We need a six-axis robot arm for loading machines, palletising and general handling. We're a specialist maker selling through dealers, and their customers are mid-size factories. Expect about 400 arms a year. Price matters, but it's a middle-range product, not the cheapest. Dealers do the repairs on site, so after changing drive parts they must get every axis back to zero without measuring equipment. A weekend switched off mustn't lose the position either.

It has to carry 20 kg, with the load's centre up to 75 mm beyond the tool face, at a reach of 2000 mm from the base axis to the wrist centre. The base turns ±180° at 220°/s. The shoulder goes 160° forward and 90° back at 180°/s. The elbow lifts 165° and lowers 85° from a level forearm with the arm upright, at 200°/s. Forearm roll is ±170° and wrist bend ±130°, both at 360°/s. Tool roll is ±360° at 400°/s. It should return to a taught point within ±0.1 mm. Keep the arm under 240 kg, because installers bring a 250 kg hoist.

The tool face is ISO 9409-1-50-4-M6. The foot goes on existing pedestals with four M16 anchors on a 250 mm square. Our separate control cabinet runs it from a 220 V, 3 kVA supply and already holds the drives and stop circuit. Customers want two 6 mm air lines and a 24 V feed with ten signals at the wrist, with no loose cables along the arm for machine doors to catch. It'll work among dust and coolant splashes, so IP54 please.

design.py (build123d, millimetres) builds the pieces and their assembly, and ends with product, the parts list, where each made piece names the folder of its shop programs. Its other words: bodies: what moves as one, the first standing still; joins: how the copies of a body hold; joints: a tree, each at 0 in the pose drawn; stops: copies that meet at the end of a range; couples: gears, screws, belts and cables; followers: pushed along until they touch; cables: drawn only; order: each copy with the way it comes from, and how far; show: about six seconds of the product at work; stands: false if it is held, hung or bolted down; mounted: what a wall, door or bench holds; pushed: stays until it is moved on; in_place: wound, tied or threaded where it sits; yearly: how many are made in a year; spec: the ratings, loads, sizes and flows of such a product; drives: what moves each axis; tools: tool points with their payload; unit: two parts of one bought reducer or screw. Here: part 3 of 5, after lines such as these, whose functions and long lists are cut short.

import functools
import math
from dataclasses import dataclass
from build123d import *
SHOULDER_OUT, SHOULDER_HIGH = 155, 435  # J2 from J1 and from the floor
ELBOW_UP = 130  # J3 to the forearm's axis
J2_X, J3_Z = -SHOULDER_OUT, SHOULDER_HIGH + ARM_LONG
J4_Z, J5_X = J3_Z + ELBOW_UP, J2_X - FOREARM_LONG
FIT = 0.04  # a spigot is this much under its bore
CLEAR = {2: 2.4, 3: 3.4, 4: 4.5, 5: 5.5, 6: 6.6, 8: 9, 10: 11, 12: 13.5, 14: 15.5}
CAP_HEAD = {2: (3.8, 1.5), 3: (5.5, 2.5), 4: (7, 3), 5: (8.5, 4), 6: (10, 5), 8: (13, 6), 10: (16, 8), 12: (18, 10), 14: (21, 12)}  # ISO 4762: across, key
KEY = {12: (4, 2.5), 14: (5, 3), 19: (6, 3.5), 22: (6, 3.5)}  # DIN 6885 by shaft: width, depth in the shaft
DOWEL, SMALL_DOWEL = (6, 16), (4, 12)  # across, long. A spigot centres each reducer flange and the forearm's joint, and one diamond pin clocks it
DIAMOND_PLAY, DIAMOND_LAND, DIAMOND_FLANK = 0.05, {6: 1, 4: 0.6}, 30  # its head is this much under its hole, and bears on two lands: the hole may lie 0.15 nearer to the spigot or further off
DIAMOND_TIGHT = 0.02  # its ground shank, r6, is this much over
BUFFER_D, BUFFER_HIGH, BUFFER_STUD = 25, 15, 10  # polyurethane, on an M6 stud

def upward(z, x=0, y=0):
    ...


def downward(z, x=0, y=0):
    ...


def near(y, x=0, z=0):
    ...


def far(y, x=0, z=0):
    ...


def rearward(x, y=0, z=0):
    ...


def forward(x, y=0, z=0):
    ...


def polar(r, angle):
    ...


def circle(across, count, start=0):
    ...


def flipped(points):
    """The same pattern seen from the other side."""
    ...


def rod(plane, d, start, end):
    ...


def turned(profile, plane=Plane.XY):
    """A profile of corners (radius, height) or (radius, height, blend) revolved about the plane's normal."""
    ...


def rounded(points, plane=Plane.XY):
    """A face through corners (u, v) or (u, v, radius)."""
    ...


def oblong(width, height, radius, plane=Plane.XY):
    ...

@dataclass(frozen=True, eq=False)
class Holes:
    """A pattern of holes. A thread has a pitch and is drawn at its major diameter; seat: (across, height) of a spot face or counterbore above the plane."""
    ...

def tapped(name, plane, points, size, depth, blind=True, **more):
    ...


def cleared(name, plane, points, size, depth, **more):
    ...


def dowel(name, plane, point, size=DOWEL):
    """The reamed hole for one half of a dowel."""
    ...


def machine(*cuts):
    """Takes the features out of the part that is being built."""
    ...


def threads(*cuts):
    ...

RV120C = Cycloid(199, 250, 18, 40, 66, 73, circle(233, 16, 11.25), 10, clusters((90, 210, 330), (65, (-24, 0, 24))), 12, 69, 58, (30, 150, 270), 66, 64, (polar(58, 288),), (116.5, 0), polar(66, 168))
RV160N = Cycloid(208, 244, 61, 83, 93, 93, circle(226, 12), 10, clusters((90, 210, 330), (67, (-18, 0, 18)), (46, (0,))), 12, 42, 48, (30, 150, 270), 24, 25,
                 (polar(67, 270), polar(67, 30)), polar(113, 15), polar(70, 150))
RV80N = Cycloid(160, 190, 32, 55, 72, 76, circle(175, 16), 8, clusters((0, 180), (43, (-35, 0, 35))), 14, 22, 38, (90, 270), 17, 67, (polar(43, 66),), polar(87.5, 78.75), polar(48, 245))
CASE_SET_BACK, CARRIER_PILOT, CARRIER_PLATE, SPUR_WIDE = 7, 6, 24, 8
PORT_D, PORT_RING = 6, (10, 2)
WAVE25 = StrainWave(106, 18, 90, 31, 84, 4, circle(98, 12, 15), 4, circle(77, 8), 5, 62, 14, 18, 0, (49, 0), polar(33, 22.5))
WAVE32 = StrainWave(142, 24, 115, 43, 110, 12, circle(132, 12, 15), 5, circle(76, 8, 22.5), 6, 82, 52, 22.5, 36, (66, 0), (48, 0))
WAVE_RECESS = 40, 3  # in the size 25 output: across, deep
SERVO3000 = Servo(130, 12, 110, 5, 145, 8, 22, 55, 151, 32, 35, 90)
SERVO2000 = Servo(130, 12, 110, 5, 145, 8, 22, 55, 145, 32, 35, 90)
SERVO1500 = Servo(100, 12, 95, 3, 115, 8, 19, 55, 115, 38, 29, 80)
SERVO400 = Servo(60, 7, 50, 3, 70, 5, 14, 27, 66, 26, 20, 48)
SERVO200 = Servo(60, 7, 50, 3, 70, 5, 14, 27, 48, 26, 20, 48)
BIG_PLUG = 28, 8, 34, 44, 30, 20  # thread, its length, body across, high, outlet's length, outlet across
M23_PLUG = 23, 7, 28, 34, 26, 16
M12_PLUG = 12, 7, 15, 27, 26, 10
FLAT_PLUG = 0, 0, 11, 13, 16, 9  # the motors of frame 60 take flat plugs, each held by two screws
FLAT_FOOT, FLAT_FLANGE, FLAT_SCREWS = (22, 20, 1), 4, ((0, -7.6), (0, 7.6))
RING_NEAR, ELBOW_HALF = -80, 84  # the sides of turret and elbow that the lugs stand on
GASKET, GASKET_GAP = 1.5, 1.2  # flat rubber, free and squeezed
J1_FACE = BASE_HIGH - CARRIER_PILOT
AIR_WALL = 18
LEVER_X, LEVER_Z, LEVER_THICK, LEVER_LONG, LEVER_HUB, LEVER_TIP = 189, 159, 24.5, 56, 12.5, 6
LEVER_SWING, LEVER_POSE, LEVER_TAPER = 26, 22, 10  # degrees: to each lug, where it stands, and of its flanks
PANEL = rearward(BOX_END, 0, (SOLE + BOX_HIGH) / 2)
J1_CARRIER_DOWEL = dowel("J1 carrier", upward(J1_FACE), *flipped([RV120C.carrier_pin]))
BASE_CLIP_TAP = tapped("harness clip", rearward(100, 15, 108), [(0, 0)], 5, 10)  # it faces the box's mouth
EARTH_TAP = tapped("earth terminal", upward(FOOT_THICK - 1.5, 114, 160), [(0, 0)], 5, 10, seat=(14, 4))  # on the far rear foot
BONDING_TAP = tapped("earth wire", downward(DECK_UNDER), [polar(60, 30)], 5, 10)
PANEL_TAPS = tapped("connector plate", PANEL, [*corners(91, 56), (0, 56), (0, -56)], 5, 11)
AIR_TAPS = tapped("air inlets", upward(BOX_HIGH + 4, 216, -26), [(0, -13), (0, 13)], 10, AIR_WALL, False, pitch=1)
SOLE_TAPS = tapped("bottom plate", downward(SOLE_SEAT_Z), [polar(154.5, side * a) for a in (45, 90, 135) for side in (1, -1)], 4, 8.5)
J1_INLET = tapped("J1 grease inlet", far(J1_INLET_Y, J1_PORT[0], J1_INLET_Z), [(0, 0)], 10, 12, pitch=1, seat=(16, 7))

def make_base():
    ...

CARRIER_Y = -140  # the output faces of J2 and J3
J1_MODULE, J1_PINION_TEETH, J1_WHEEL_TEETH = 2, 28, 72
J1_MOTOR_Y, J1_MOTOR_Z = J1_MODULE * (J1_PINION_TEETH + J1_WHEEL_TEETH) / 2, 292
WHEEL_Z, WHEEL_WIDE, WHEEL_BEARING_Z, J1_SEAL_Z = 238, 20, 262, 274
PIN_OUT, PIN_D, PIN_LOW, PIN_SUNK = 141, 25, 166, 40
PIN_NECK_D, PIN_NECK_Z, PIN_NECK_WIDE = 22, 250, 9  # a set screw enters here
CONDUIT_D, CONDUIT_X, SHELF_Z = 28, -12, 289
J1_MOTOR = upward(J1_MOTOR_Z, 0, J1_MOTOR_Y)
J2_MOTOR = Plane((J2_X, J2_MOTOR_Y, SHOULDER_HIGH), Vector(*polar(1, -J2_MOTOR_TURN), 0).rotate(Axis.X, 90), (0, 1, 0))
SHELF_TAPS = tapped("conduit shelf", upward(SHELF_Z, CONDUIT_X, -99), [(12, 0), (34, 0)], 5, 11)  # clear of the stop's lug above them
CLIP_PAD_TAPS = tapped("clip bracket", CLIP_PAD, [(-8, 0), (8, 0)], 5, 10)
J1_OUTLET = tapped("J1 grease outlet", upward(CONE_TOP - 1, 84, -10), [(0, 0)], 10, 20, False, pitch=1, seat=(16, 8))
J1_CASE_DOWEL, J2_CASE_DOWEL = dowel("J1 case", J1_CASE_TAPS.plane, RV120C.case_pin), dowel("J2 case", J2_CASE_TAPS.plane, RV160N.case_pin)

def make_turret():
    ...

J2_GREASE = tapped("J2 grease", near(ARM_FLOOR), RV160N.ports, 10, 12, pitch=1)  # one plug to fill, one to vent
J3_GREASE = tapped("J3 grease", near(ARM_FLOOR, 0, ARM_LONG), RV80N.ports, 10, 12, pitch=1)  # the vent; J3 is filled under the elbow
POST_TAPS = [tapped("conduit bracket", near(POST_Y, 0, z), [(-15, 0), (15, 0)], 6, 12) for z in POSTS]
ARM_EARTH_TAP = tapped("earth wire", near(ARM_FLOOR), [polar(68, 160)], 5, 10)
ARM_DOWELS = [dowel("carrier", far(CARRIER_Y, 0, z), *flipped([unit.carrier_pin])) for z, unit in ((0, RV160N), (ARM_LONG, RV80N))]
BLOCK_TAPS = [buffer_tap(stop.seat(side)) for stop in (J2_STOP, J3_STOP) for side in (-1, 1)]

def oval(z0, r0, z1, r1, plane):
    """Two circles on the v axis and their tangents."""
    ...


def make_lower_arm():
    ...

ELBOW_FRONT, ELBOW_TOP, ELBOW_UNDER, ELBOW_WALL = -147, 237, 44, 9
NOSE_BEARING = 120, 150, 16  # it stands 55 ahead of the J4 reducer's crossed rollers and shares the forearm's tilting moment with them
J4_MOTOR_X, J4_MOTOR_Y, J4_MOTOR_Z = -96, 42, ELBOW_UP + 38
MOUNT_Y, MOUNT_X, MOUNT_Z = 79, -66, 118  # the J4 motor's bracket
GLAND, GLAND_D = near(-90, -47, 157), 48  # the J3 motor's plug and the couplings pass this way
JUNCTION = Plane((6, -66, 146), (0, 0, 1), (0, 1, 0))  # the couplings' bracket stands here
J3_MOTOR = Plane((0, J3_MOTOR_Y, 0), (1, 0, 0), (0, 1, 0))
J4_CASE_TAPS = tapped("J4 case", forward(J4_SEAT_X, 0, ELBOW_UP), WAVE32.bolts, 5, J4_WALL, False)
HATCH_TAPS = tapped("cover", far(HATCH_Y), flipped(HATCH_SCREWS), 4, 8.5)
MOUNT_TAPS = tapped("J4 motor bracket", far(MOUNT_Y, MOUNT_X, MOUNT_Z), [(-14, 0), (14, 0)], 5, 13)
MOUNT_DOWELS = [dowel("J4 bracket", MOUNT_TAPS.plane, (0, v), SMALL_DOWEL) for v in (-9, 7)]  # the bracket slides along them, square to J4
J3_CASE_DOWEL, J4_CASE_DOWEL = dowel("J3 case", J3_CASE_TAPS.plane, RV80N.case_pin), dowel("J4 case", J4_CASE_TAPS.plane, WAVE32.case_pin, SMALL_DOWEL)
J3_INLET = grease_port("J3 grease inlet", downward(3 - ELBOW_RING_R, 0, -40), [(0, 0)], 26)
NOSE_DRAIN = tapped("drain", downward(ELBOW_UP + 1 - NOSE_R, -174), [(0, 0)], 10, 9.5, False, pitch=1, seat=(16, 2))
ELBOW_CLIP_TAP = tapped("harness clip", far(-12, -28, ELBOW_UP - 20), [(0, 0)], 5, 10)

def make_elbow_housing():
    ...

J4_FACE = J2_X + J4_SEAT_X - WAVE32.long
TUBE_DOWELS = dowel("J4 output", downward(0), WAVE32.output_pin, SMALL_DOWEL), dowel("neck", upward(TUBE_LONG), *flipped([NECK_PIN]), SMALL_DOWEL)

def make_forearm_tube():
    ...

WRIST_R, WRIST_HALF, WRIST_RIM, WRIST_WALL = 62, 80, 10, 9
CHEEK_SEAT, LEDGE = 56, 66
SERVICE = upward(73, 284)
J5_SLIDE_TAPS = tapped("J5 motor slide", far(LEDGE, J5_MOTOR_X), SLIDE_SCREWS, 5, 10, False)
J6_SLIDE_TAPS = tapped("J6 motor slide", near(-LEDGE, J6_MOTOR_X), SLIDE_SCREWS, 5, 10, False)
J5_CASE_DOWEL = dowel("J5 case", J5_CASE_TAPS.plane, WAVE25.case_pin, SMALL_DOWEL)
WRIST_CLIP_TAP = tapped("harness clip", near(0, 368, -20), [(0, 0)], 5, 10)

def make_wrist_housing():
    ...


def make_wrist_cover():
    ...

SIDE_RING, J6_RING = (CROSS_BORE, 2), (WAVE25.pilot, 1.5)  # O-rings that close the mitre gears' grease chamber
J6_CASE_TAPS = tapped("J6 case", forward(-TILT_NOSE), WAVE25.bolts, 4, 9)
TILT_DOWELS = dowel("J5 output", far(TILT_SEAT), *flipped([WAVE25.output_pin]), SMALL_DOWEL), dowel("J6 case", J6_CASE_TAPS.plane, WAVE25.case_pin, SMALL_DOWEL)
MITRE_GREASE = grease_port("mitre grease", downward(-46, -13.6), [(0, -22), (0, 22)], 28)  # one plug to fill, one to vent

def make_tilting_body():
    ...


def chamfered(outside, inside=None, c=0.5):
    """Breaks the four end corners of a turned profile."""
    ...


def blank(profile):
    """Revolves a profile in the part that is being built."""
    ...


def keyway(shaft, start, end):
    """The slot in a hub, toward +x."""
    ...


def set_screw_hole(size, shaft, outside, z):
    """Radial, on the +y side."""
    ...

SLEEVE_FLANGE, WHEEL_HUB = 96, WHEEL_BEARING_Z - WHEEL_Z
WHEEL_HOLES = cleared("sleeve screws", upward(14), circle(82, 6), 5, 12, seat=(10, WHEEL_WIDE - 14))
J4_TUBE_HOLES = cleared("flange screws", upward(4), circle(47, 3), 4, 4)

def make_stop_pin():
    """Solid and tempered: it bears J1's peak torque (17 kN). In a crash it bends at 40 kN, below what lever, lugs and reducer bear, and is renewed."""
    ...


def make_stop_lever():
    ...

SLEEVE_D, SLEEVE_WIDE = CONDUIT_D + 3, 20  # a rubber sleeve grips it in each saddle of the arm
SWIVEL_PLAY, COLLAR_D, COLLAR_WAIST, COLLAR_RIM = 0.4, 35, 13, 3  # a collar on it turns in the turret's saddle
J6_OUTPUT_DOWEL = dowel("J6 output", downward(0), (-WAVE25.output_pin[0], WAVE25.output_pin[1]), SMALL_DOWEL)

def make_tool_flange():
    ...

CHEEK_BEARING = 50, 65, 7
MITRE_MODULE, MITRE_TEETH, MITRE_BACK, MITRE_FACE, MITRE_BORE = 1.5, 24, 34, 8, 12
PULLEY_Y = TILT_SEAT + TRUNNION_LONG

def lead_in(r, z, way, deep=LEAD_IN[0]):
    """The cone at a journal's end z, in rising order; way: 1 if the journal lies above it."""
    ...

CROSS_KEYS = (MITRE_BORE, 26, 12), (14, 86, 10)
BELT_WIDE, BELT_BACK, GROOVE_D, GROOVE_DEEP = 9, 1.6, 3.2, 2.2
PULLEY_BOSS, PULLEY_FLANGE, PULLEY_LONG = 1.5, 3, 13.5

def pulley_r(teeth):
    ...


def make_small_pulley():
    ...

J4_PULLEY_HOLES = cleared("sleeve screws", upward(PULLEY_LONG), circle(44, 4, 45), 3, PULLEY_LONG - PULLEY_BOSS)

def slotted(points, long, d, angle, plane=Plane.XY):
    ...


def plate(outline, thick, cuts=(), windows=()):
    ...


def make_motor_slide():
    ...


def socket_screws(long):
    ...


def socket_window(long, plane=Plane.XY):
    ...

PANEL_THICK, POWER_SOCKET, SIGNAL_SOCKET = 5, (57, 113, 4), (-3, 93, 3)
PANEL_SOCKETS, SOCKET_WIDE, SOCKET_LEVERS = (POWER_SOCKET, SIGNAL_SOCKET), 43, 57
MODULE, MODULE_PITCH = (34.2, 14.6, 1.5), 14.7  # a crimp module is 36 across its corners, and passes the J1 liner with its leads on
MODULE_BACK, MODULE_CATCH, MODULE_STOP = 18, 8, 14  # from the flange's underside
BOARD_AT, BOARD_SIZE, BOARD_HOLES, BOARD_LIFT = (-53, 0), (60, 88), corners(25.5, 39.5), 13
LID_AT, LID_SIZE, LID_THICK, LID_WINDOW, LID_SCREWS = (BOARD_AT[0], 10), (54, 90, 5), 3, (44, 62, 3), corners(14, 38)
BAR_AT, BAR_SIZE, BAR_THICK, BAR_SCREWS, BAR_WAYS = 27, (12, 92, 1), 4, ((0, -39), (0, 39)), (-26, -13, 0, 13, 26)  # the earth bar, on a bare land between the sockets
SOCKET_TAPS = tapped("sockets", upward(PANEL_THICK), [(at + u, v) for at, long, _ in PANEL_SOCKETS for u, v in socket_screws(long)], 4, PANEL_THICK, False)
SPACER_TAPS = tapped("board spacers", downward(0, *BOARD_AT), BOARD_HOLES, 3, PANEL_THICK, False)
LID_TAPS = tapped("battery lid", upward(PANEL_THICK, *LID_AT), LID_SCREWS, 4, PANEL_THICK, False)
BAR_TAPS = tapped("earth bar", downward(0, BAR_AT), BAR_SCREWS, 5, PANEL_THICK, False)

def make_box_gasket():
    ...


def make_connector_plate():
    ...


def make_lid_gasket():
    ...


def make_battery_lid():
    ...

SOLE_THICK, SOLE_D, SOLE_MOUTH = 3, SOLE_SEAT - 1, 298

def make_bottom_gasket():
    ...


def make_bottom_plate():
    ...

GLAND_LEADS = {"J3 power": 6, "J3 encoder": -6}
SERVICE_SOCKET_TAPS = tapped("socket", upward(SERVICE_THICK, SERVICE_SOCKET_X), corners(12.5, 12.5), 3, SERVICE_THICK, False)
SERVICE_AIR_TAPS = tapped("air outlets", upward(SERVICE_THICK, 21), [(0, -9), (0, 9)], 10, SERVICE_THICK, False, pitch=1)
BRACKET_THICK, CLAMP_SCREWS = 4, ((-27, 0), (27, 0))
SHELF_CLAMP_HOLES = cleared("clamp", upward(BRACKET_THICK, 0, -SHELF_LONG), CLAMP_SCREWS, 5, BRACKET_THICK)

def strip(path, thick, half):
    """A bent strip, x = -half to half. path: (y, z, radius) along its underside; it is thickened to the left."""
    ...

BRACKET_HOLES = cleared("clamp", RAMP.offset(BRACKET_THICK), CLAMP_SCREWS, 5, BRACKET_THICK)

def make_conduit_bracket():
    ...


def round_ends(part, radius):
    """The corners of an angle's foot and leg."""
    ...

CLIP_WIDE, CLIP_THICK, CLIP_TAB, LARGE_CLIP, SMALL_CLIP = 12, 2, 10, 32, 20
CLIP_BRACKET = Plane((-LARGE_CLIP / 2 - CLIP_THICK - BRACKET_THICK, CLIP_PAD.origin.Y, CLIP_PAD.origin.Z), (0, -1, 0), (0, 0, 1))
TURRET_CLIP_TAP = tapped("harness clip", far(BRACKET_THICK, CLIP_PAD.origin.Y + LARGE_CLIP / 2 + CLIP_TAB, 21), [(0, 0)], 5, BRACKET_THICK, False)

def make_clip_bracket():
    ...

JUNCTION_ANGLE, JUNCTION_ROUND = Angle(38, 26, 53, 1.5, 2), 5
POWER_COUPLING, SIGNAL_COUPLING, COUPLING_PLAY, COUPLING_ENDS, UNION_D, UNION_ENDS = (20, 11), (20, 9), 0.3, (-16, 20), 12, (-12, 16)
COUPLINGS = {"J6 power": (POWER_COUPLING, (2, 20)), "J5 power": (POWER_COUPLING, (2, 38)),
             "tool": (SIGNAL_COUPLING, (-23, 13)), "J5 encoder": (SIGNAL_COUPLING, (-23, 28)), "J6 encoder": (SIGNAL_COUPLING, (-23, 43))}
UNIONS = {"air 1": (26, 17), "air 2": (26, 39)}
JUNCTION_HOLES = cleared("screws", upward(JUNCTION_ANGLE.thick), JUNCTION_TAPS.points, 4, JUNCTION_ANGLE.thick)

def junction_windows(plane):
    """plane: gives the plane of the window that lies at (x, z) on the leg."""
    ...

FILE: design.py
def make_coupling_bracket():
    with BuildPart() as part:
        JUNCTION_ANGLE.blank()
        round_ends(part, JUNCTION_ROUND)
        for window in junction_windows(functools.partial(far, 0)):
            extrude(window, amount=JUNCTION_ANGLE.thick, mode=Mode.SUBTRACT)
        machine(JUNCTION_HOLES)
    return part.part


# A saddle over the conduit and its sleeve, which run along x
SADDLE_THICK, SADDLE_WIDE, SADDLE_R, SADDLE_END, SADDLE_BEND = 1.5, 12, SLEEVE_D / 2, 34, 1.5


def make_conduit_clamp():
    t, r = SADDLE_THICK, SADDLE_R
    with BuildPart() as part:
        with BuildSketch(Plane.YZ):
            with Locations((0, r)):
                Circle(r + t)
            Rectangle(2 * (r + t), r, align=(Align.CENTER, Align.MIN))
            Rectangle(2 * SADDLE_END, t, align=(Align.CENTER, Align.MIN))
            with Locations((0, r)):
                Circle(r, mode=Mode.SUBTRACT)
            with Locations((0, r)):
                Rectangle(2 * r, r + 2 * t, align=(Align.CENTER, Align.MAX), mode=Mode.SUBTRACT)
        extrude(amount=SADDLE_WIDE / 2, both=True)
        along = part.edges().filter_by(Axis.X)
        fillet([e for e in along if abs(e.center().Z - t) < 0.01 and abs(abs(e.center().Y) - r - t) < 0.01], SADDLE_BEND)
        fillet([e for e in part.edges().filter_by(Axis.X) if abs(e.center().Z) < 0.01 and abs(abs(e.center().Y) - r) < 0.01], SADDLE_BEND + t)
        machine(cleared("screws", upward(t), [(v, u) for u, v in CLAMP_SCREWS], 5, t))
    return part.part


# The J4 motor's bracket: the motor's face is z = 0, the motor lies below it, and the foot stands at +y.
MOUNT_THICK, MOUNT_BEND, MOUNT_FOOT = 5, 6.5, MOUNT_Y - J4_MOTOR_Y
MOUNT_SLOTS = [(MOUNT_Z - J4_MOTOR_Z, J4_MOTOR_X - MOUNT_X - u) for u, v in MOUNT_TAPS.points]  # (x, z)
MOUNT_GUIDE = (-64, -36), J4_MOTOR_X - MOUNT_X, SMALL_DOWEL[0] + 0.05  # a milled slot for the two dowels: the x of its ends' centres, its z, its width
MOUNT_FACE = ((-32, MOUNT_FOOT + 6), (-32, -24, 3), (-24, -32, 3), (24, -32, 3), (32, -24, 3), (32, MOUNT_FOOT + 6))
MOUNT_SIDE = ((32, 6), (32, -12, 4), (-20, -54, 4), (-60, -54, 4), (-60, -8, 4), (-32, -8, 2), (-32, 6))
MOUNT_MOTOR_TAPS = tapped("motor screws", upward(MOUNT_THICK), SERVO400.bolts, 5, MOUNT_THICK, False)


def make_j4_motor_bracket():
    t = MOUNT_THICK
    with BuildPart() as part:
        add(strip(((-33, 0), (MOUNT_FOOT, 0, MOUNT_BEND), (MOUNT_FOOT, -55)), t, 61))
        extrude(rounded(MOUNT_SIDE, near(MOUNT_FOOT + t + 1)), amount=80, mode=Mode.INTERSECT)
        extrude(rounded([(-40, -40), (40, -40), (40, 0), (32, 0), *MOUNT_FACE[-2:0:-1], (-32, 0), (-40, 0)], upward(-1)), amount=t + 2, mode=Mode.SUBTRACT)
        extrude(slotted(MOUNT_SLOTS, 11.5, CLEAR[5], 0, near(MOUNT_FOOT + t)), amount=t, mode=Mode.SUBTRACT)
        (start, end), z, wide = MOUNT_GUIDE
        extrude(slotted([((start + end) / 2, z)], end - start + wide, wide, 0, near(MOUNT_FOOT + t)), amount=t, mode=Mode.SUBTRACT)
        machine(Holes("spigot", upward(t), ((0, 0),), SERVO400.spigot + 0.4, t), MOUNT_MOTOR_TAPS)
    return part.part


BOARD_THICK, BOARD_PLUG = 1.6, (0, -37)
CELL_HOLDERS = (-12, -16), (12, -16)  # their plus pins
HOLDER_PEGS = tuple((x + u, y + v) for x, y in CELL_HOLDERS for u, v in ((-6, 2.75), (6, 49.25)))


def make_battery_board():
    return plate(oblong(*BOARD_SIZE, 3), BOARD_THICK, [Holes("screws", upward(BOARD_THICK), BOARD_HOLES, 3.2, BOARD_THICK), Holes("pegs", upward(BOARD_THICK), HOLDER_PEGS, 2.65, BOARD_THICK)])


# ---- Bought pieces, modelled simply
def hexagon(across, plane, height):
    return Solid.extrude(Face(Wire.make_polygon(circle(across / math.cos(math.pi / 6), 6))).moved(plane.location), plane.z_dir * height)


def shank(d, long):
    lead = min(0.12 * d, 0.6)
    return [(0, -long), (d / 2 - lead, -long), (d / 2, lead - long), (d / 2, 0)]


@functools.cache
def cap_screw(d, long):  # ISO 4762
    across, key = CAP_HEAD[d]
    with BuildPart() as part:
        blank(([*shank(d, long), (across / 2, 0), (across / 2, 0.9 * d), (0.45 * across, d)], [(0, d)]))
        add(hexagon(key, upward(0.45 * d), d), mode=Mode.SUBTRACT)
    return part.part


@functools.cache
def button_screw(d, long):  # ISO 7380
    r, high = 0.95 * d, 0.55 * d
    with BuildPart() as part:
        blank(([*shank(d, long), (r, 0), (r, 0.15 * high), (0.9 * r, 0.4 * high), (0.68 * r, 0.78 * high), (0.42 * r, high)], [(0, high)]))
        add(hexagon(0.6 * d, upward(0.4 * high), d), mode=Mode.SUBTRACT)
    return part.part


@functools.cache
def set_screw(d, long):  # ISO 4026
    with BuildPart() as part:
        blank((shank(d, long), [(0, 0)]))
        add(hexagon(d / 2, upward(-0.4 * long), long), mode=Mode.SUBTRACT)
    return part.part


def nut(d, across, high, collar=0):
    """Hexagonal, with a round collar for a nylon insert."""
    with BuildPart() as part:
        add([hexagon(across, Plane.XY, high - collar), rod(Plane.XY, across - 0.8, 0, high)])
        add(rod(Plane.XY, d, 0, high), mode=Mode.SUBTRACT)
    return part.part


def make_grease_plug():  # DIN 908, M10 x 1
    with BuildPart() as part:
        blank(([*shank(10, 8), (7, 0), (7, 3)], [(0, 3)]))
        add(hexagon(5, upward(-2), 6), mode=Mode.SUBTRACT)
    return part.part


def make_buffer():
    with BuildPart() as part:
        blank(([*shank(6, BUFFER_STUD), (BUFFER_D / 2, 0), (BUFFER_D / 2, BUFFER_HIGH - 1.5), (BUFFER_D / 2 - 1.5, BUFFER_HIGH)], [(0, BUFFER_HIGH)]))
    return part.part


def make_swivel_collar():  # its ribs lie in the conduit's grooves; drawn plain
    waist, end = COLLAR_WAIST / 2, COLLAR_WAIST / 2 + COLLAR_RIM
    side = [((SLEEVE_D - SWIVEL_PLAY) / 2, waist), (COLLAR_D / 2, waist), (COLLAR_D / 2, end), (CONDUIT_D / 2, end)]
    with BuildPart() as part:
        blank((side, flipped(side)[::-1]))
    return part.part


def dowel_pin(d, long):  # ISO 2338
    with BuildPart() as part:
        blank(chamfered([(d / 2, 0), (d / 2, long)], c=0.3))
    return part.part


def diamond_pin(d, long):
    """Its round shank, from z = 0, is pressed in. Its head has its lands on y and is relieved along x."""
    r, land, neck = (d - DIAMOND_PLAY) / 2, DIAMOND_LAND[d] / 2, long / 2 - 0.5
    shank = (d + DIAMOND_TIGHT) / 2
    crest, slope = math.sqrt(r ** 2 - land ** 2), math.tan(math.radians(DIAMOND_FLANK))
    with BuildPart() as part:
        blank(([(shank - 0.3, 0), (shank, 0.3), (shank, neck), (r, neck), *lead_in(r, long, -1)], [(0, long), (0, 0)]))
        with BuildSketch(upward(neck)):
            Circle(d)
            Polygon((land + crest * slope, 0), (0, crest + land / slope), (-land - crest * slope, 0), (0, -crest - land / slope), align=None, mode=Mode.SUBTRACT)
        extrude(amount=long - neck, mode=Mode.SUBTRACT)
    return part.part


def make_shoulder_screw():  # ISO 7379, 16 x 25, M12
    with BuildPart() as part:
        blank(([*shank(12, 18), (7.98, 0), (7.98, 25), (12, 25), (12, 35), (11, 36)], [(0, 36)]))
        add(hexagon(8, upward(30), 8), mode=Mode.SUBTRACT)
    return part.part


@functools.cache
def ring(inside, outside, wide):
    with BuildPart() as part:
        blank(([(outside / 2, 0), (outside / 2, wide)], [(inside / 2, wide), (inside / 2, 0)]))
    return part.part


def floating_bearing(inside, outside, wide):
    """Its inner and outer rings; the balls that hold them together are drawn as a rib on the inner."""
    section = (outside - inside) / 2
    land, track = inside / 2 + section / 3, outside / 2 - section / 4
    def race(play):
        return [(land + play, 0), (land + play, wide / 4 - play), (track + play, wide / 4 - play), (track + play, 0.75 * wide + play), (land + play, 0.75 * wide + play), (land + play, wide)]
    return turned([*race(0), (inside / 2, wide), (inside / 2, 0)]), turned([*race(0.05), (outside / 2, wide), (outside / 2, 0)])


def lip_seal(shaft, outside, wide):  # DIN 3760
    r, o = shaft / 2, outside / 2
    with BuildPart() as part:
        blank(([(o, 0), (o, wide), (o - 1.5, wide), (o - 1.5, 1.8), (r + 2.5, 1.8), (r + 2.5, wide - 1)], [(r + 0.8, wide - 1), (r, wide - 2), (r, wide - 3), (r + 1, 2), (r + 1, 0)]))
    return part.part


def o_ring(inside, cord):
    with BuildPart() as part:
        Torus((inside + cord) / 2, cord / 2)
    return part.part


def key(shaft, long):  # DIN 6885 A, standing on the floor of its seat at +x
    width, sunk = KEY[shaft]
    with BuildPart() as part:
        with BuildSketch(rearward(shaft / 2 - sunk)):
            SlotOverall(long, width, rotation=90)
        extrude(amount=width)
    return part.part


def belt(teeth_a, teeth_b, apart):
    """Round two pulleys, the first on the origin and the second on +y; its teeth are left out."""
    a, b = pulley_r(teeth_a), pulley_r(teeth_b)
    with BuildPart() as part:
        extrude(oval(0, a + BELT_BACK, apart, b + BELT_BACK, Plane.XY), amount=BELT_WIDE)
        extrude(oval(0, a, apart, b, Plane.XY), amount=BELT_WIDE, mode=Mode.SUBTRACT)
    return part.part


MITRE_SET = set_screw_hole(4, MITRE_BORE, 13, 7)


def make_mitre_gear():
    """Its back is z = 0 and its apex z = MITRE_BACK; one tooth lies on +x."""
    m, r = MITRE_MODULE, MITRE_MODULE * MITRE_TEETH / 2
    cone, apex = r * math.sqrt(2), Vector(0, 0, MITRE_BACK)
    back, shrink = Plane((r, 0, MITRE_BACK - r), (1, 0, 1), (-1, 0, 1)), 1 - MITRE_FACE / cone
    flank = [(-1.5 * m, 0.98 * m), (-0.6 * m, 0.9 * m), (0, 0.73 * m), (0.5 * m, 0.54 * m), (m, 0.3 * m)]
    heel = [back.from_local_coords(p) for p in [*flank, *flipped(flank)[::-1]]]
    root = back.from_local_coords((-1.25 * m, 0))
    toe = apex + (root - apex) * shrink
    with BuildPart() as part:
        blank(([(13, 0), (13, root.Z - root.X + 13), (root.X, root.Z), (toe.X, toe.Z)], [(MITRE_BORE / 2, toe.Z), (MITRE_BORE / 2, 0)]))
        with PolarLocations(0, MITRE_TEETH):
            add(Solid.make_loft([Wire.make_polygon([apex + (p - apex) * f for p in heel]) for f in (0.998, shrink + 0.002)], True))
        add(keyway(MITRE_BORE, 0, MITRE_BACK), mode=Mode.SUBTRACT)
        machine(MITRE_SET)
    return part.part


def cycloid_taps(u):
    return tapped("output", Plane.XY, u.taps, u.tap, CARRIER_PLATE - 5.5)


def cycloid_levels(u):
    """Where the two discs lie."""
    start = u.spurs + SPUR_WIDE + 1 if u.spurs < u.long / 2 else CARRIER_PLATE + 1
    thick = (u.long - start - 27) / 2
    return (-start - thick, -start - 0.5 - 2 * thick), thick


def cycloid_case(u):
    r, bore, groove = u.body / 2 - FIT / 2, u.body / 2 - 8, u.flange_to + 3
    outside = [(r - 1, -u.case_to), (r, 1 - u.case_to), (r, -groove - 2.7), (r - 1.55, -groove - 2.7), (r - 1.55, -groove), (r, -groove), (r, -u.flange_to), (u.flange / 2, -u.flange_to),
               (u.flange / 2, -u.flange_from - 1), (u.flange / 2 - 1, -u.flange_from), (r, -u.flange_from), (r, -CASE_SET_BACK - 1), (r - 1, -CASE_SET_BACK)]
    with BuildPart() as part:
        blank((outside, [(bore, -CASE_SET_BACK), (bore, -CARRIER_PLATE), (bore - 4, -CARRIER_PLATE), (bore - 4, 26 - u.long), (bore, 26 - u.long), (bore, -u.case_to)]))
        machine(cleared("case screws", upward(-u.flange_from), u.bolts, u.bolt, u.flange_to - u.flange_from))
        machine(Holes("dowel", upward(-u.flange_from), (u.case_pin,), DOWEL[0], u.flange_to - u.flange_from))
    return part.part


def cycloid_posts(u):
    return [polar(u.crank_out + 3, a + 180 / len(u.cranks)) for a in u.cranks]

def cycloid_carrier(u):
    r = u.carrier / 2 - FIT / 2
    with BuildPart() as part:
        add(turned([(0, 0), (r - 1, 0), (r, -1), (r, -CARRIER_PLATE), (0, -CARRIER_PLATE)]))
        add(rod(Plane.XY, 2 * r, 10 - u.long, 26 - u.long))  # the holding flange
        add([rod(upward(0, *p), 24, 12 - u.long, -2) for p in cycloid_posts(u)])
        add([rod(upward(0, *polar(u.crank_out, a)), 20, -u.long, -12) for a in u.cranks], mode=Mode.SUBTRACT)
        add(rod(Plane.XY, u.hollow, -u.long, 0 if u is RV120C else -CARRIER_PLATE), mode=Mode.SUBTRACT)
        machine(cycloid_taps(u), Holes("grease ports", Plane.XY, u.ports, PORT_D, CARRIER_PLATE), dowel("carrier", Plane.XY, u.carrier_pin))
    return part.part


def cycloid_disc(u):
    with BuildPart() as part:
        with BuildSketch():
            Circle(u.body / 2 - 12.3)
            with Locations(*cycloid_posts(u), *[polar(u.crank_out, a) for a in u.cranks]):
                Circle(13.5, mode=Mode.SUBTRACT)
            Circle(u.hollow / 2 + 1, mode=Mode.SUBTRACT)
        extrude(amount=cycloid_levels(u)[1])
    return part.part


def cycloid_crank(u):
    """A crankshaft with its spur gear."""
    (first, second), thick = cycloid_levels(u)
    spur = u.crank_out - u.pinion / 2 - 0.2
    with BuildPart() as part:
        add([rod(Plane.XY, 20, 1 - u.long, -12), rod(Plane.XY, 27, second, first + thick), rod(Plane.XY, 2 * spur, -u.spurs - SPUR_WIDE, -u.spurs)])
    return part.part


def input_set(motor):
    return set_screw_hole(5, motor.shaft, motor.shaft / 2 + 8, -motor.spigot_long - 7)


def cycloid_input(u, motor, reach):
    """The input gear: a keyed hub, and beyond the shaft's end a solid pinion. It stands on the motor's face like the motor's shaft, looking along -z."""
    r, hub, start = motor.shaft / 2, motor.shaft / 2 + 8, motor.spigot_long + 1
    collar = motor.shaft_long + 5
    with BuildPart() as part:
        blank(([(hub, -start), (hub, -collar), (u.pinion / 2, -collar), (u.pinion / 2, -reach), (0, -reach)], [(0, -motor.shaft_long), (r, -motor.shaft_long), (r, -start)]))
        add(keyway(motor.shaft, -motor.shaft_long, 0), mode=Mode.SUBTRACT)
        machine(input_set(motor))
    return part.part


SLEEVE_TOP = WHEEL_Z + 2 - J1_FACE
SLEEVE_TAPS = tapped("centre wheel", upward(SLEEVE_TOP), WHEEL_HOLES.points, 5, 10, False)


def make_centre_sleeve():
    """J1's hollow input gear, from the carrier's face upward."""
    r = RV120C.pinion / 2
    with BuildPart() as part:
        blank(([(RV120C.hollow / 2 - 0.03, 49), (RV120C.hollow / 2 - 0.03, 62), (r, 62), (r, SLEEVE_TOP - 10), (SLEEVE_FLANGE / 2 - FIT / 4, SLEEVE_TOP - 10), (SLEEVE_FLANGE / 2 - FIT / 4, SLEEVE_TOP)], [(26, SLEEVE_TOP), (26, 49)]))
        machine(SLEEVE_TAPS)
    return part.part


# A strain-wave reducer in its parts, teeth left out
def wave_rollers(u, play=0):
    r, z, half = u.output / 2 - 3.25, u.thick / 2 + 1.5, 3.5 + play
    return turned([(r - half, z), (r, z - half), (r + half, z), (r, z + half)])


def wave_case(u):
    r, bore = u.flange / 2 - FIT / 2, u.output / 2 - 3
    with BuildPart() as part:
        blank(([(u.pilot / 2 - 0.5, -u.pilot_long), (u.pilot / 2 - FIT / 2, 0.5 - u.pilot_long), (u.pilot / 2 - FIT / 2, 0), (r, 0), (r, u.thick)], [(bore, u.thick), (bore, 2), (u.shaft / 2 + 0.03, 2), (u.shaft / 2 + 0.03, -u.pilot_long)]))
        add(wave_rollers(u), mode=Mode.SUBTRACT)
        machine(cleared("case screws", upward(u.thick), u.bolts, u.bolt, u.thick), Holes("dowel", upward(u.thick), (u.case_pin,), SMALL_DOWEL[0], u.thick))
    return part.part


def flexspline(u):
    r = u.spline / 2
    with BuildPart() as part:
        blank(([(u.output / 2 - 3, 2), (u.output / 2 - 3, 3), (r, 3), (r, u.thick)], [(r - 1, u.thick), (r - 1, 2)]))
    return part.part


def wave_taps(u):
    out = [tapped("output", upward(u.long), u.taps, u.tap, u.tap + 8)]
    return out + [tapped("guard tube", upward(u.long), J4_TUBE_HOLES.points, 4, 8)] * bool(u.hollow)


def wave_output(u):
    r, hub, spline = u.output / 2 - FIT / 2, u.output / 2 - 3.5, u.spline / 2 + 0.2
    centre = [(u.hollow / 2, u.long), (u.hollow / 2, u.thick + 1)] if u.hollow else [(WAVE_RECESS[0] / 2, u.long), (WAVE_RECESS[0] / 2, u.long - WAVE_RECESS[1]), (0, u.long - WAVE_RECESS[1]), (0, u.thick + 1)]
    with BuildPart() as part:
        blank(([(hub, 4), (hub, u.thick + 0.5), (r, u.thick + 0.5), (r, u.long - 0.5), (r - 0.5, u.long)], [*centre, (spline, u.thick + 1), (spline, 4)]))
        add(wave_rollers(u, 0.04), mode=Mode.SUBTRACT)
        machine(*wave_taps(u), dowel("output", upward(u.long), u.output_pin, SMALL_DOWEL))
    return part.part


GENERATOR_TAPS = tapped("pulley", downward(-WAVE32.shaft_long), J4_PULLEY_HOLES.points, 3, 8)


def wave_generator(u):
    r, cam = u.shaft / 2 - FIT / 4, u.spline / 2 - 1.05
    with BuildPart() as part:
        blank(([(r, -u.shaft_long), (r, 2.1), (r + 2, 2.1), (r + 2, u.thick - 10), (cam, u.thick - 10), (cam, u.thick)], [(u.hollow / 2, u.thick), (u.hollow / 2, -u.shaft_long)]))
        if u.hollow:
            machine(GENERATOR_TAPS)
        else:
            add(key(u.shaft, 10).moved(Pos(0, 0, 6 - u.shaft_long)))
    return part.part


# A servo motor in its parts
def socket_plane(motor, which):
    out, z = motor.sockets[which]
    return rearward(out, 0, z)


def encoder_seat(motor):
    """The encoder's socket, on the encoder."""
    return rearward(motor.sockets[1][0], 0, -motor.encoder / 2)


def plug_of(motor, which):
    return {130: (BIG_PLUG, M12_PLUG), 100: (M23_PLUG, M12_PLUG), 60: (FLAT_PLUG, FLAT_PLUG)}[motor.side][which]


def flat_taps(seat):
    return tapped("plug screws", seat, FLAT_SCREWS, 2, 5.5, False)


def add_socket(seat, plug, depth):
    thread, long = plug[:2]
    if thread:
        add([rod(seat, thread + 3, -depth, 0), rod(seat, thread, 0, long)])
    else:
        extrude(oblong(*FLAT_FOOT, seat), amount=-depth)
        machine(flat_taps(seat))


def socket_thread(seat, plug):
    thread, long = plug[:2]
    return [{"male": True, "d": thread, "pitch": 1, "from": list(seat.offset(long).origin), "to": list(seat.origin)}] if thread else threads(flat_taps(seat))


def servo_stator(m):
    """Flange, end shields, bearings and windings."""
    flats = min(m.circle - CAP_HEAD[m.bolt][0] - 1.5, m.side)
    with BuildPart() as part:
        with BuildSketch(upward(-m.stator)):
            Rectangle(m.side, m.side)
            Rectangle(flats, flats, rotation=45, mode=Mode.INTERSECT)
        extrude(amount=m.stator - m.flange)
        with BuildSketch(upward(-m.flange)):
            Rectangle(m.side, m.side)
            Circle(m.circle / 2 + m.bolt, mode=Mode.INTERSECT)
        extrude(amount=m.flange)
        add(rod(Plane.XY, m.spigot - FIT, 0, m.spigot_long))
        add_socket(socket_plane(m, 0), plug_of(m, 0), m.sockets[0][0] - m.side / 2 + 2)
        add([rod(Plane.XY, m.shaft + 0.04, -m.stator, m.spigot_long), rod(Plane.XY, m.side / 2 + 1, 10 - m.stator, -m.flange - 4)], mode=Mode.SUBTRACT)
        machine(cleared("flange", Plane.XY, m.bolts, m.bolt, m.flange))
    return part.part


def servo_rotor(m):
    r, pack, tail = m.shaft / 2 - FIT / 4, m.side / 4, -m.stator - m.brake - m.encoder + 6
    with BuildPart() as part:
        blank(([(4, tail), (4, -m.stator - m.brake), (r, -m.stator - m.brake), (r, 10.1 - m.stator), (pack, 10.1 - m.stator), (pack, -m.flange - 4.1), (r, -m.flange - 4.1), (r, m.shaft_long - 0.5), (r - 0.5, m.shaft_long)], [(0, m.shaft_long), (0, tail)]))
        add(rod(Plane.XY, 0.7 * m.side, -m.stator - 8, -m.stator - 5))  # brake disc
        add(rod(Plane.XY, 0.6 * m.cap, tail, tail + 2))  # code disc
        long = m.shaft_long - m.spigot_long - 5
        add(key(m.shaft, long).moved(Pos(0, 0, m.shaft_long - 2 - long / 2)))
    return part.part


def servo_brake(m):
    """Spring-applied; z = 0 is the stator's back."""
    r, disc = min(m.circle - CAP_HEAD[m.bolt][0] - 3, m.side - 2) / 2, 0.35 * m.side + 1
    with BuildPart() as part:
        blank(([(r - 2, -m.brake), (r, 2 - m.brake), (r, 0)], [(m.shaft / 2 + 1, 0), (m.shaft / 2 + 1, -4.7), (disc, -4.7), (disc, -8.3), (m.shaft / 2 + 1, -8.3), (m.shaft / 2 + 1, -m.brake)]))
    return part.part


def servo_encoder(m):
    """z = 0 is the brake's back."""
    r = m.cap / 2
    with BuildPart() as part:
        blank(([(0, -m.encoder), (r - 2, -m.encoder), (r, 2 - m.encoder), (r, 0)], [(5, 0), (5, 9 - m.encoder), (r - 4, 9 - m.encoder), (r - 4, 3 - m.encoder), (0, 3 - m.encoder)]))
        add_socket(encoder_seat(m), plug_of(m, 1), 5.8)
    return part.part


def angle_plug(thread, long, across, high, reach, outlet):
    """Keyed, with a coupling nut; it stands on z = 0 and its lead leaves along +x."""
    with BuildPart() as part:
        add(turned([(thread / 2, 0), (across / 2, 0), (across / 2, high - across / 6), (across / 3, high), (0, high), (0, long), (thread / 2, long)]))
        add(rod(rearward(0, 0, high - outlet / 2 - 1), outlet, 0, reach))
    return part.part


def make_flat_plug():
    """Keyed; it stands on z = 0 and its lead leaves along +x."""
    _, _, across, high, reach, outlet = FLAT_PLUG
    with BuildPart() as part:
        extrude(oblong(*FLAT_FOOT), amount=FLAT_FLANGE)
        extrude(oblong(FLAT_FOOT[0], across, 2), amount=high)
        add(rod(rearward(0, 0, high - outlet / 2 - 1), outlet, 0, reach))
        machine(cleared("screws", upward(FLAT_FLANGE), FLAT_SCREWS, 2, FLAT_FLANGE))
    return part.part


def plug_thread(plug):
    return [{"male": False, "d": plug[0], "pitch": 1, "from": [0, 0, 0], "to": [0, 0, plug[1]]}]


def panel_socket(long, modules):
    """A heavy-duty bulkhead housing with its two locking levers, and the frame that its modules snap into from behind."""
    with BuildPart() as part:
        for side in (-1, 1):
            extrude(rounded([(side * (long / 2 - v), z) for v, z in ((32, 12), (22, 12), (-3.5, 30), (-3.5, 40), (4, 40), (32, 22))], rearward(0)), amount=SOCKET_LEVERS / 2, both=True)
        extrude(oblong(SOCKET_WIDE, long - 2, 0.5, upward(4)), amount=40, mode=Mode.SUBTRACT)
        extrude(oblong(SOCKET_WIDE, long, 4), amount=4)
        extrude(oblong(SOCKET_WIDE, long - 20, 5, upward(4)), amount=24)
        extrude(socket_window(long, upward(16)), amount=12, mode=Mode.SUBTRACT)
        extrude(oblong(MODULE[0] - 2, modules * MODULE_PITCH, 0.5), amount=16, mode=Mode.SUBTRACT)
        extrude(oblong(MODULE[0] + 0.1, modules * MODULE_PITCH, 0.5), amount=MODULE_STOP, mode=Mode.SUBTRACT)
        extrude(oblong(MODULE[0] + 3, modules * MODULE_PITCH, 0.5, upward(MODULE_CATCH)), amount=4, mode=Mode.SUBTRACT)
        machine(cleared("screws", upward(4), socket_screws(long), 4, 4))
    return part.part


def make_socket_module():  # a latch on each end catches in the frame
    half, catch = MODULE[0] / 2, MODULE_CATCH + 0.1
    with BuildPart() as part:
        extrude(oblong(*MODULE, upward(-MODULE_BACK)), amount=MODULE_BACK + MODULE_STOP)
        extrude(rounded([(half + 0.6, catch), (half, catch + 3.5), (-half, catch + 3.5), (-half - 0.6, catch)], near(0)), amount=2, both=True)
    return part.part


def make_earth_bar():  # each of its five screws takes two ring terminals; these are left out
    with BuildPart() as part:
        extrude(oblong(*BAR_SIZE), amount=BAR_THICK)
        add([rod(upward(BAR_THICK, 0, v), 9, 0, 5) for v in BAR_WAYS])
        machine(cleared("screws", upward(BAR_THICK), BAR_SCREWS, 5, BAR_THICK))
    return part.part


def socket_gasket(long):  # sold with the housing
    return plate(oblong(SOCKET_WIDE, long, 4), GASKET, [cleared("screws", upward(GASKET), socket_screws(long), 4, GASKET)], [socket_window(long)])


def make_tool_socket():  # round 12-pole flange socket with its cap
    with BuildPart() as part:
        extrude(oblong(32, 32, 3), amount=3)
        add(turned([(0, -14), (11, -14), (11, 6), (13.5, 6), (13.5, 14), (12.5, 15), (0, 15)]))
        machine(cleared("screws", upward(3), SERVICE_SOCKET_TAPS.points, 3, 3))
    return part.part


def make_air_fitting():  # push-in elbow, M10 x 1, for 6 mm tube on both sides of a wall
    with BuildPart() as part:
        add([rod(Plane.XY, 10, -AIR_WALL, 0), hexagon(13, Plane.XY, 3), rod(Plane.XY, 10, 3, 10), rod(rearward(0, 0, 8), 9.6, -4, 14)])
        add([rod(Plane.XY, 4, -AIR_WALL, 9), rod(rearward(0, 0, 8), 6, -2, 14)], mode=Mode.SUBTRACT)
    return part.part


def make_lead_gland():  # M40 x 1.5, in two halves that close round the leads; drawn closed
    with BuildPart() as part:
        add([rod(Plane.XY, 40, -10, 0), hexagon(46, Plane.XY, 6), turned([(0, 6), (21, 6), (21, 13), (18, 16), (0, 16)])])
        add([rod(upward(0, x), LEADS[name][0], -10, 16) for name, x in GLAND_LEADS.items()], mode=Mode.SUBTRACT)
    return part.part


def clip_loop(bundle):
    return rearward(0, bundle / 2 + CLIP_TAB, bundle / 2 + CLIP_THICK)


def harness_clip(bundle):  # DIN 3016, lined with rubber; its screw is on the origin and the bundle runs along x
    loop, half = clip_loop(bundle), CLIP_WIDE / 2
    with BuildPart() as part:
        add([rod(loop, bundle + 2 * CLIP_THICK, -half, half), Solid.make_box(CLIP_WIDE, half + loop.origin.Y - 3, CLIP_THICK, upward(0, -half, -half))])
        add(rod(loop, bundle, -half, half), mode=Mode.SUBTRACT)
        machine(cleared("screw", upward(CLIP_THICK), [(0, 0)], 5, CLIP_THICK))
    return part.part


def coupling_socket(wide, high):
    """The half on the arm's harness. It snaps into the bracket's window, whose front is z = 0."""
    panel = JUNCTION_ANGLE.thick + 0.1
    with BuildPart() as part:
        extrude(oblong(wide, high, 0.5, upward(COUPLING_ENDS[0])), amount=12 - COUPLING_ENDS[0])
        extrude(oblong(wide + 4, 5, 0.5), amount=-1.5)
        extrude(rounded([(side * (wide / 2 + out), z) for side, out, z in ((1, 0.7, panel), (1, 0, panel + 5), (-1, 0, panel + 5), (-1, 0.7, panel))], near(0)), amount=2, both=True)
        extrude(oblong(wide - 2, high - 2, 0.5, upward(-6)), amount=18, mode=Mode.SUBTRACT)
        extrude(oblong(5, high + 2, 0.5, upward(5)), amount=4.1, mode=Mode.SUBTRACT)  # windows for the plug's latches
    return part.part


def coupling_plug(wide, high):
    """The half on the wrist's harness, with a latch on each side."""
    half = high / 2 - 1.05
    with BuildPart() as part:
        extrude(oblong(wide - 2.1, 2 * half, 0.5, upward(-6)), amount=18)
        extrude(oblong(wide, high, 0.5, upward(12)), amount=COUPLING_ENDS[1] - 12)
        extrude(rounded([(half, 5.5), (half + 0.55, 9), (-half - 0.55, 9), (-half, 5.5)], rearward(0)), amount=1.9, both=True)
    return part.part


def make_air_union():  # push-in bulkhead union for 6 mm tube; z = 0 is its shoulder
    with BuildPart() as part:
        add([rod(Plane.XY, 10.4, *UNION_ENDS), hexagon(14, upward(-4), 4), rod(Plane.XY, UNION_D, 0, 10)])
        add([rod(Plane.XY, 4, *UNION_ENDS), *[rod(upward(z), 6, -12, 12) for z in UNION_ENDS]], mode=Mode.SUBTRACT)
    return part.part


def make_earth_lug():  # crimped ring terminal for M5; its wire leaves along +x
    with BuildPart() as part:
        add([rod(Plane.XY, 10, 0, 1), Solid.make_box(8, 5, 1, upward(0, 0, -2.5)), rod(rearward(0, 0, 2.5), 4.8, 7, 15)])
        add(rod(Plane.XY, 5.3, 0, 1), mode=Mode.SUBTRACT)
    return part.part


# The harness. Each lead: its diameter and its place in the bundle's section.
MIDDLE, CORE = 10.2, 3.2
ARM_LEADS = {"J3 power": (6, polar(MIDDLE, 0)), "J3 encoder": (4, polar(MIDDLE, 39)), "J4 power": (5, polar(MIDDLE, 74)), "J4 encoder": (4, polar(MIDDLE, 321)),
             "J5 power": (5, polar(MIDDLE, 113)), "J5 encoder": (4, polar(CORE, 0)), "J6 power": (5, polar(MIDDLE, 152)), "J6 encoder": (4, polar(CORE, 120)),
             "tool": (5, polar(MIDDLE, 191)), "air 1": (6, polar(MIDDLE, 235)), "air 2": (6, polar(MIDDLE, 282)), "arm earth": (3.5, polar(CORE, 240))}
LEADS = {**{name: (d, (u, v - 4.5)) for name, (d, (u, v)) in ARM_LEADS.items()},  # in J1 they make room for the turret's leads
         "J1 power": (8, polar(13.7, 68)), "J1 encoder": (4, polar(15.5, 32)), "J2 power": (8, polar(13.7, 112)), "J2 encoder": (4, polar(15.5, 148))}
WRIST_LEADS = dict(zip(("J5 power", "J6 encoder", "tool", "air 1", "air 2", "J6 power", "J5 encoder"), (*circle(13, 6), (0, 0))))


def harness_seal(bore, long, leads):
    """It is larger than its bore, and squeezes the leads; its slits are left out."""
    r = bore / 2
    with BuildPart() as part:
        blank(([(r - 1, -long), (r + 1.3, 2.5 - long), (r + 1.3, 0), (r + 3, 0), (r + 3, 1.5)], [(0, 1.5), (0, -long)]))
        add([rod(upward(0, *place), d, -long, 1.5) for d, place in leads.values()], mode=Mode.SUBTRACT)
    return part.part


def make_board_spacer():  # hexagonal, M3 male and female
    with BuildPart() as part:
        add([rod(Plane.XY, 3, -3, 0), hexagon(5.5, Plane.XY, BOARD_LIFT)])
        add(rod(Plane.XY, 3, 2, BOARD_LIFT), mode=Mode.SUBTRACT)
    return part.part


# ---- Where everything stands
ARM = Pos(J2_X, 0, SHOULDER_HIGH)
ELBOW = Pos(J2_X, 0, J3_Z)
WRIST = Pos(J5_X, 0, J4_Z)
TUBE = forward(J4_FACE, 0, J4_Z).location
RV1, RV2, RV3 = downward(J1_FACE).location, ARM * near(CARRIER_Y).location, ELBOW * near(CARRIER_Y).location
WAVE4, WAVE5, WAVE6 = ELBOW * J4_CASE_TAPS.plane.location, WRIST * near(CHEEK_SEAT + WAVE25.thick).location, WRIST * J6_CASE_TAPS.plane.location
OVER = Rot(180, 0, 0)
MOTOR1, MOTOR2, MOTOR3 = J1_MOTOR.location * OVER, J2_MOTOR.location * OVER, ELBOW * J3_MOTOR.location * OVER
MOTOR4 = ELBOW * forward(J4_MOTOR_X, J4_MOTOR_Y, J4_MOTOR_Z).location * Rot(0, 0, 180)
MOTOR5, MOTOR6 = WRIST * J5_SLIDE_TAPS.plane.location, WRIST * J6_SLIDE_TAPS.plane.location
MOUNT = MOTOR4 * Rot(0, 0, 90)
CENTRE = Rot(0, 0, 180 / J1_WHEEL_TEETH)  # a gap faces the pinion's tooth
CROSS = WRIST * Rot(0, 180 / MITRE_TEETH, 0) * near(0).location  # likewise
PINION = WRIST * forward(0).location
J1_PINION_AT = Pos(0, J1_MOTOR_Y, WHEEL_Z - 1)
MOTOR_PULLEY = Pos(0, 0, PULLEY_Y + PULLEY_LONG + 2 - LEDGE) * OVER
SMALL_PULLEYS = (MOTOR4 * Pos(0, 0, 7.5), MOTOR5 * MOTOR_PULLEY, MOTOR6 * MOTOR_PULLEY, CROSS * Pos(0, 0, PULLEY_Y))
J5_PULLEY_AT = WRIST * far(PULLEY_Y).location
J4_PULLEY_AT = WAVE4 * Pos(0, 0, PULLEY_BOSS - WAVE32.shaft_long) * OVER
MITRES = (CROSS * Pos(0, 0, MITRE_BACK) * OVER, PINION * Pos(0, 0, MITRE_BACK) * OVER)
BELT_Z = PULLEY_FLANGE + 0.25
J4_APART = math.hypot(J4_MOTOR_Y, J4_MOTOR_Z - ELBOW_UP)
TOOL = WAVE6 * Pos(0, 0, WAVE25.long) * Rot(0, 0, 180)
COVERS = (WRIST * near(-WRIST_HALF).location, WRIST * far(WRIST_HALF).location)
SHELF = SHELF_TAPS.plane.location
BRACKETS = (ARM * POST_TAPS[0].plane.location * Rot(0, 0, 180), ARM * POST_TAPS[1].plane.location)
CLAMPS = tuple(p * Rot(0, 0, 90) for p in (SHELF * SHELF_CLAMP_HOLES.plane.location, *[b * BRACKET_HOLES.plane.location for b in BRACKETS]))
CLIPS = (BASE_CLIP_TAP.plane.location * Rot(0, 0, 180), CLIP_BRACKET.location * TURRET_CLIP_TAP.plane.location * Rot(0, 0, 90),
         ELBOW * ELBOW_CLIP_TAP.plane.location * Rot(0, 0, 180), WRIST * WRIST_CLIP_TAP.plane.location)
LOOPS = tuple(p * clip_loop(d).location for p, d in zip(CLIPS, (LARGE_CLIP, LARGE_CLIP, SMALL_CLIP, SMALL_CLIP)))
JUNCTION_AT = ELBOW * JUNCTION.location
PARTINGS = {name: JUNCTION_AT * far(0, *at).location for name, at in ({name: at for name, (_, at) in COUPLINGS.items()} | UNIONS).items()}  # their plugs look to the rear
POWER_PARTINGS, SIGNAL_PARTINGS = ([PARTINGS[name] for name, (size, _) in COUPLINGS.items() if size == kind] for kind in (POWER_COUPLING, SIGNAL_COUPLING))
BUFFERS = [ARM * tap.plane.location for tap in BLOCK_TAPS]
LUGS = BONDING_TAP.places(1)[0], ARM * ARM_EARTH_TAP.places(1)[0] * Rot(0, 0, 90)
ELBOW_SEAL = ELBOW * far(ELBOW_WALL - ELBOW_HALF, GLAND.origin.X, GLAND.origin.Z).location * Rot(0, 0, -125)  # turned as the bundle arrives
HATCH_AT, SERVICE_AT = ELBOW * HATCH_TAPS.plane.location, WRIST * SERVICE.location
PLATE_AT, SQUEEZED = PANEL.offset(GASKET_GAP).location, Pos(0, 0, (GASKET_GAP - GASKET) / 2)
BOARD = PLATE_AT * Pos(*BOARD_AT, -BOARD_LIFT - BOARD_THICK)
LID, BAR = PLATE_AT * LID_TAPS.plane.location, PLATE_AT * BAR_TAPS.plane.location
MODULES = [[PLATE_AT * Pos(at, MODULE_PITCH * ((count - 1) / 2 - k), PANEL_THICK + GASKET_GAP) for k in range(count)] for at, _, count in PANEL_SOCKETS]
GREASE_SEATS = [place * seat for place, ports in ((Location(), J1_OUTLET), (ARM, J2_GREASE), (ARM, J3_GREASE), (ELBOW, J3_INLET[0]), (Location(), J1_INLET), (ELBOW, NOSE_DRAIN), (WRIST, MITRE_GREASE[0]))
                for seat in ports.places()]
# Each motor, its place, and the way that its power and encoder leads leave their plugs (degrees about the socket)
MOTORS = ((SERVO2000, MOTOR1, 90, 0), (SERVO3000, MOTOR2, 0, 0), (SERVO1500, MOTOR3, 0, 0), (SERVO400, MOTOR4, 0, 0), (SERVO400, MOTOR5, 180, 180), (SERVO200, MOTOR6, 0, 0))
PLUGS = [[place * socket_plane(motor, which).location * Rot(0, 0, turns[which]) for which in (0, 1)] for motor, place, *turns in MOTORS]


def on(place, holes, lift=0):
    """The places of a pattern's screws, whose heads bear so far above its plane."""
    return [place * p for p in holes.places(lift)]


def in_recess(place, seat):
    return place * seat.plane.offset(-seat.depth / 2).location


def doweled(place, hole):
    """A dowel stands half in its hole."""
    return place * hole.places(1 - hole.depth)[0]


def clocked(place, hole):
    """A diamond pin is pressed in with its lands square to the line from the spigot's centre."""
    u, v = hole.points[0]
    return doweled(place, hole) * Rot(0, 0, math.degrees(math.atan2(v, u)))


def about(place, points, z, over=False):
    return [place * Pos(u, v, z) * (OVER if over else Location()) for u, v in points]


def set_at(place, hole, shaft, long):
    return place * far(shaft / 2 + long, 0, hole.plane.origin.Z).location


def motor_screws(k):
    motor, place = MOTORS[k][:2]
    return about(place, motor.bolts, -motor.flange, True)


def cranks(u, place):
    return about(place, [polar(u.crank_out, a) for a in u.cranks], 0)


def discs(u, place):
    return [place * Pos(0, 0, z) for z in cycloid_levels(u)[0]]


def main_bearings(u, place):
    return [place * Pos(0, 0, z) for z in (-CARRIER_PLATE, 15 - u.long)]


def main_bearing(u):
    return ring(u.carrier + 0.02, u.body - 16, 11)


def case_seal(u):
    return lip_seal(u.carrier - 1.5, u.body - 16, 5)


def case_o_ring(u):
    return round(u.body - 3.1), 2


def case_groove(u, place):
    return place * Pos(0, 0, -u.flange_to - 4.35)


if __name__ == "__main__":
    here = Location()
    brake_130, encoder_130 = servo_brake(SERVO2000), servo_encoder(SERVO2000)
    stator_400, rotor_400, brake_60, encoder_60 = servo_stator(SERVO400), servo_rotor(SERVO400), servo_brake(SERVO400), servo_encoder(SERVO400)
    disc_1, disc_2, disc_3 = (cycloid_disc(u) for u in (RV120C, RV160N, RV80N))
    crank_1, crank_2, crank_3 = (cycloid_crank(u) for u in (RV120C, RV160N, RV80N))
    case_25, spline_25, rollers_25, output_25, generator_25 = wave_case(WAVE25), flexspline(WAVE25), wave_rollers(WAVE25), wave_output(WAVE25), wave_generator(WAVE25)
    cover, pulley, mitre, slide, bracket, clamp = make_wrist_cover(), make_small_pulley(), make_mitre_gear(), make_motor_slide(), make_conduit_bracket(), make_conduit_clamp()
    flat_plug, round_plug, module, union = make_flat_plug(), angle_plug(*M12_PLUG), make_socket_module(), make_air_union()
    fitting, buffer, lug = make_air_fitting(), make_buffer(), make_earth_lug()
    port_ring, side_ring, sleeve, lock_nut = o_ring(*PORT_RING), o_ring(*SIDE_RING), ring(CONDUIT_D, SLEEVE_D, SLEEVE_WIDE), nut(5, 8, 6.2, 1.5)
    grease_plug, spacer, gear_key = make_grease_plug(), make_board_spacer(), key(MITRE_BORE, CROSS_KEYS[0][2])
    large_dowel, small_dowel, guide_dowel = diamond_pin(*DOWEL), diamond_pin(*SMALL_DOWEL), dowel_pin(*SMALL_DOWEL)
    large_clip, small_clip = harness_clip(LARGE_CLIP), harness_clip(SMALL_CLIP)
    (nose_inner, nose_outer), (cheek_inner, cheek_outer) = floating_bearing(*NOSE_BEARING), floating_bearing(*CHEEK_BEARING)
    assembly = Compound(children=[
        here * make_base(),  # Base-1
        here * make_turret(),  # Turret-1
        ARM * make_lower_arm(),  # Lower arm-1
        ELBOW * make_elbow_housing(),  # Elbow housing-1
        TUBE * make_forearm_tube(),  # Forearm tube-1
        WRIST * make_wrist_housing(),  # Wrist housing-1
        *[p * cover for p in COVERS],  # Wrist cover
        WRIST * make_tilting_body(),  # Tilting body-1
        TOOL * make_tool_flange(),  # Tool flange-1
        *[clocked(*d) * large_dowel for d in ((here, J1_CARRIER_DOWEL), (here, J1_CASE_DOWEL), (here, J2_CASE_DOWEL), *[(ARM, d) for d in ARM_DOWELS], (ELBOW, J3_CASE_DOWEL))],  # Dowel
        *[clocked(*d) * small_dowel for d in ((ELBOW, J4_CASE_DOWEL), *[(TUBE, d) for d in TUBE_DOWELS], *[(WRIST, d) for d in (J5_CASE_DOWEL, *TILT_DOWELS)], (TOOL, J6_OUTPUT_DOWEL))],  # Small dowel
        *[doweled(ELBOW, d) * guide_dowel for d in MOUNT_DOWELS],  # Guide dowel
        *[p * buffer for p in BUFFERS],  # Buffer

        PANEL.location * SQUEEZED * make_box_gasket(),  # Box gasket-1
        PLATE_AT * make_connector_plate(),  # Connector plate-1
        *[p * button_screw(5, 12) for p in on(here, PANEL_TAPS, GASKET_GAP + PANEL_THICK)],  # Connector plate screw
        PLATE_AT * Pos(POWER_SOCKET[0], 0, PANEL_THICK) * SQUEEZED * socket_gasket(POWER_SOCKET[1]),  # Power socket gasket-1
        PLATE_AT * Pos(POWER_SOCKET[0], 0, PANEL_THICK + GASKET_GAP) * panel_socket(*POWER_SOCKET[1:]),  # Power socket-1
        *[p * module for p in MODULES[0]],  # Power module
        PLATE_AT * Pos(SIGNAL_SOCKET[0], 0, PANEL_THICK) * SQUEEZED * socket_gasket(SIGNAL_SOCKET[1]),  # Socket gasket-1
        PLATE_AT * Pos(SIGNAL_SOCKET[0], 0, PANEL_THICK + GASKET_GAP) * panel_socket(*SIGNAL_SOCKET[1:]),  # Panel socket-1
        *[p * module for p in MODULES[1]],  # Signal module

        *[p * cap_screw(4, 10) for p in on(PLATE_AT, SOCKET_TAPS, GASKET_GAP + 4)],  # Panel socket screw
        BAR * make_earth_bar(),  # Earth bar-1
        *[p * ring(5.3, 10, 1) for p in on(here, EARTH_TAP) + on(here, BONDING_TAP) + on(ARM, ARM_EARTH_TAP) + on(PLATE_AT, BAR_TAPS, BAR_THICK)],  # Earth lock washer
        *[p * lug for p in LUGS],  # Earth lug
        *[p * cap_screw(5, 10) for p in on(here, EARTH_TAP, 1) + on(here, BONDING_TAP, 2) + on(ARM, ARM_EARTH_TAP, 2) + on(PLATE_AT, BAR_TAPS, BAR_THICK + 1)],  # Earth screw
        CLIP_BRACKET.location * make_clip_bracket(),  # Clip bracket-1
        *[p * cap_screw(5, 12) for p in on(here, CLIP_PAD_TAPS, BRACKET_THICK)],  # Clip bracket screw
        *[p * large_clip for p in CLIPS[:2]],  # Large clip
        *[p * small_clip for p in CLIPS[2:]],  # Small clip
        *[p * Pos(0, 0, CLIP_THICK) * cap_screw(5, 10) for p in CLIPS],  # Clip screw
        *[p * spacer for p in on(PLATE_AT, SPACER_TAPS)],  # Board spacer
        BOARD * make_battery_board(),  # Battery board-1
        *[p * cap_screw(3, 6) for p in about(BOARD, BOARD_HOLES, 0, True)],  # Board screw
        LID * SQUEEZED * make_lid_gasket(),  # Lid gasket-1
        LID * Pos(0, 0, GASKET_GAP) * make_battery_lid(),  # Battery lid-1
        *[p * button_screw(4, 8) for p in on(PLATE_AT, LID_TAPS, GASKET_GAP + LID_THICK)],  # Lid screw
        *[p * fitting for p in on(here, AIR_TAPS) + on(SERVICE_AT, SERVICE_AIR_TAPS)],  # Air fitting
        SOLE_TAPS.plane.location * SQUEEZED * make_bottom_gasket(),  # Bottom gasket-1
        SOLE_TAPS.plane.offset(GASKET_GAP).location * make_bottom_plate(),  # Bottom plate-1
        *[p * button_screw(4, 10) for p in on(here, SOLE_TAPS, GASKET_GAP + SOLE_THICK)],  # Bottom plate screw
        Pos(LEVER_X, 0, LEVER_Z) * Rot(0, 0, LEVER_POSE - 90) * make_stop_lever(),  # Stop lever-1
        Pos(LEVER_X, 0, LEVER_Z) * make_shoulder_screw(),  # Lever screw-1
        Pos(-PIN_OUT, 0, PIN_LOW) * make_stop_pin(),  # Stop pin-1
        far(PIN_NECK_D / 2 + 20, -PIN_OUT, PIN_NECK_Z).location * set_screw(8, 20),  # Stop pin screw-1

        RV1 * cycloid_case(RV120C),  # J1 reducer case-1
        RV1 * cycloid_carrier(RV120C),  # J1 reducer carrier-1
        *[p * disc_1 for p in discs(RV120C, RV1)],  # J1 cycloid disc
        *[p * crank_1 for p in cranks(RV120C, RV1)],  # J1 crankshaft
        *[p * main_bearing(RV120C) for p in main_bearings(RV120C, RV1)],  # J1 main bearing
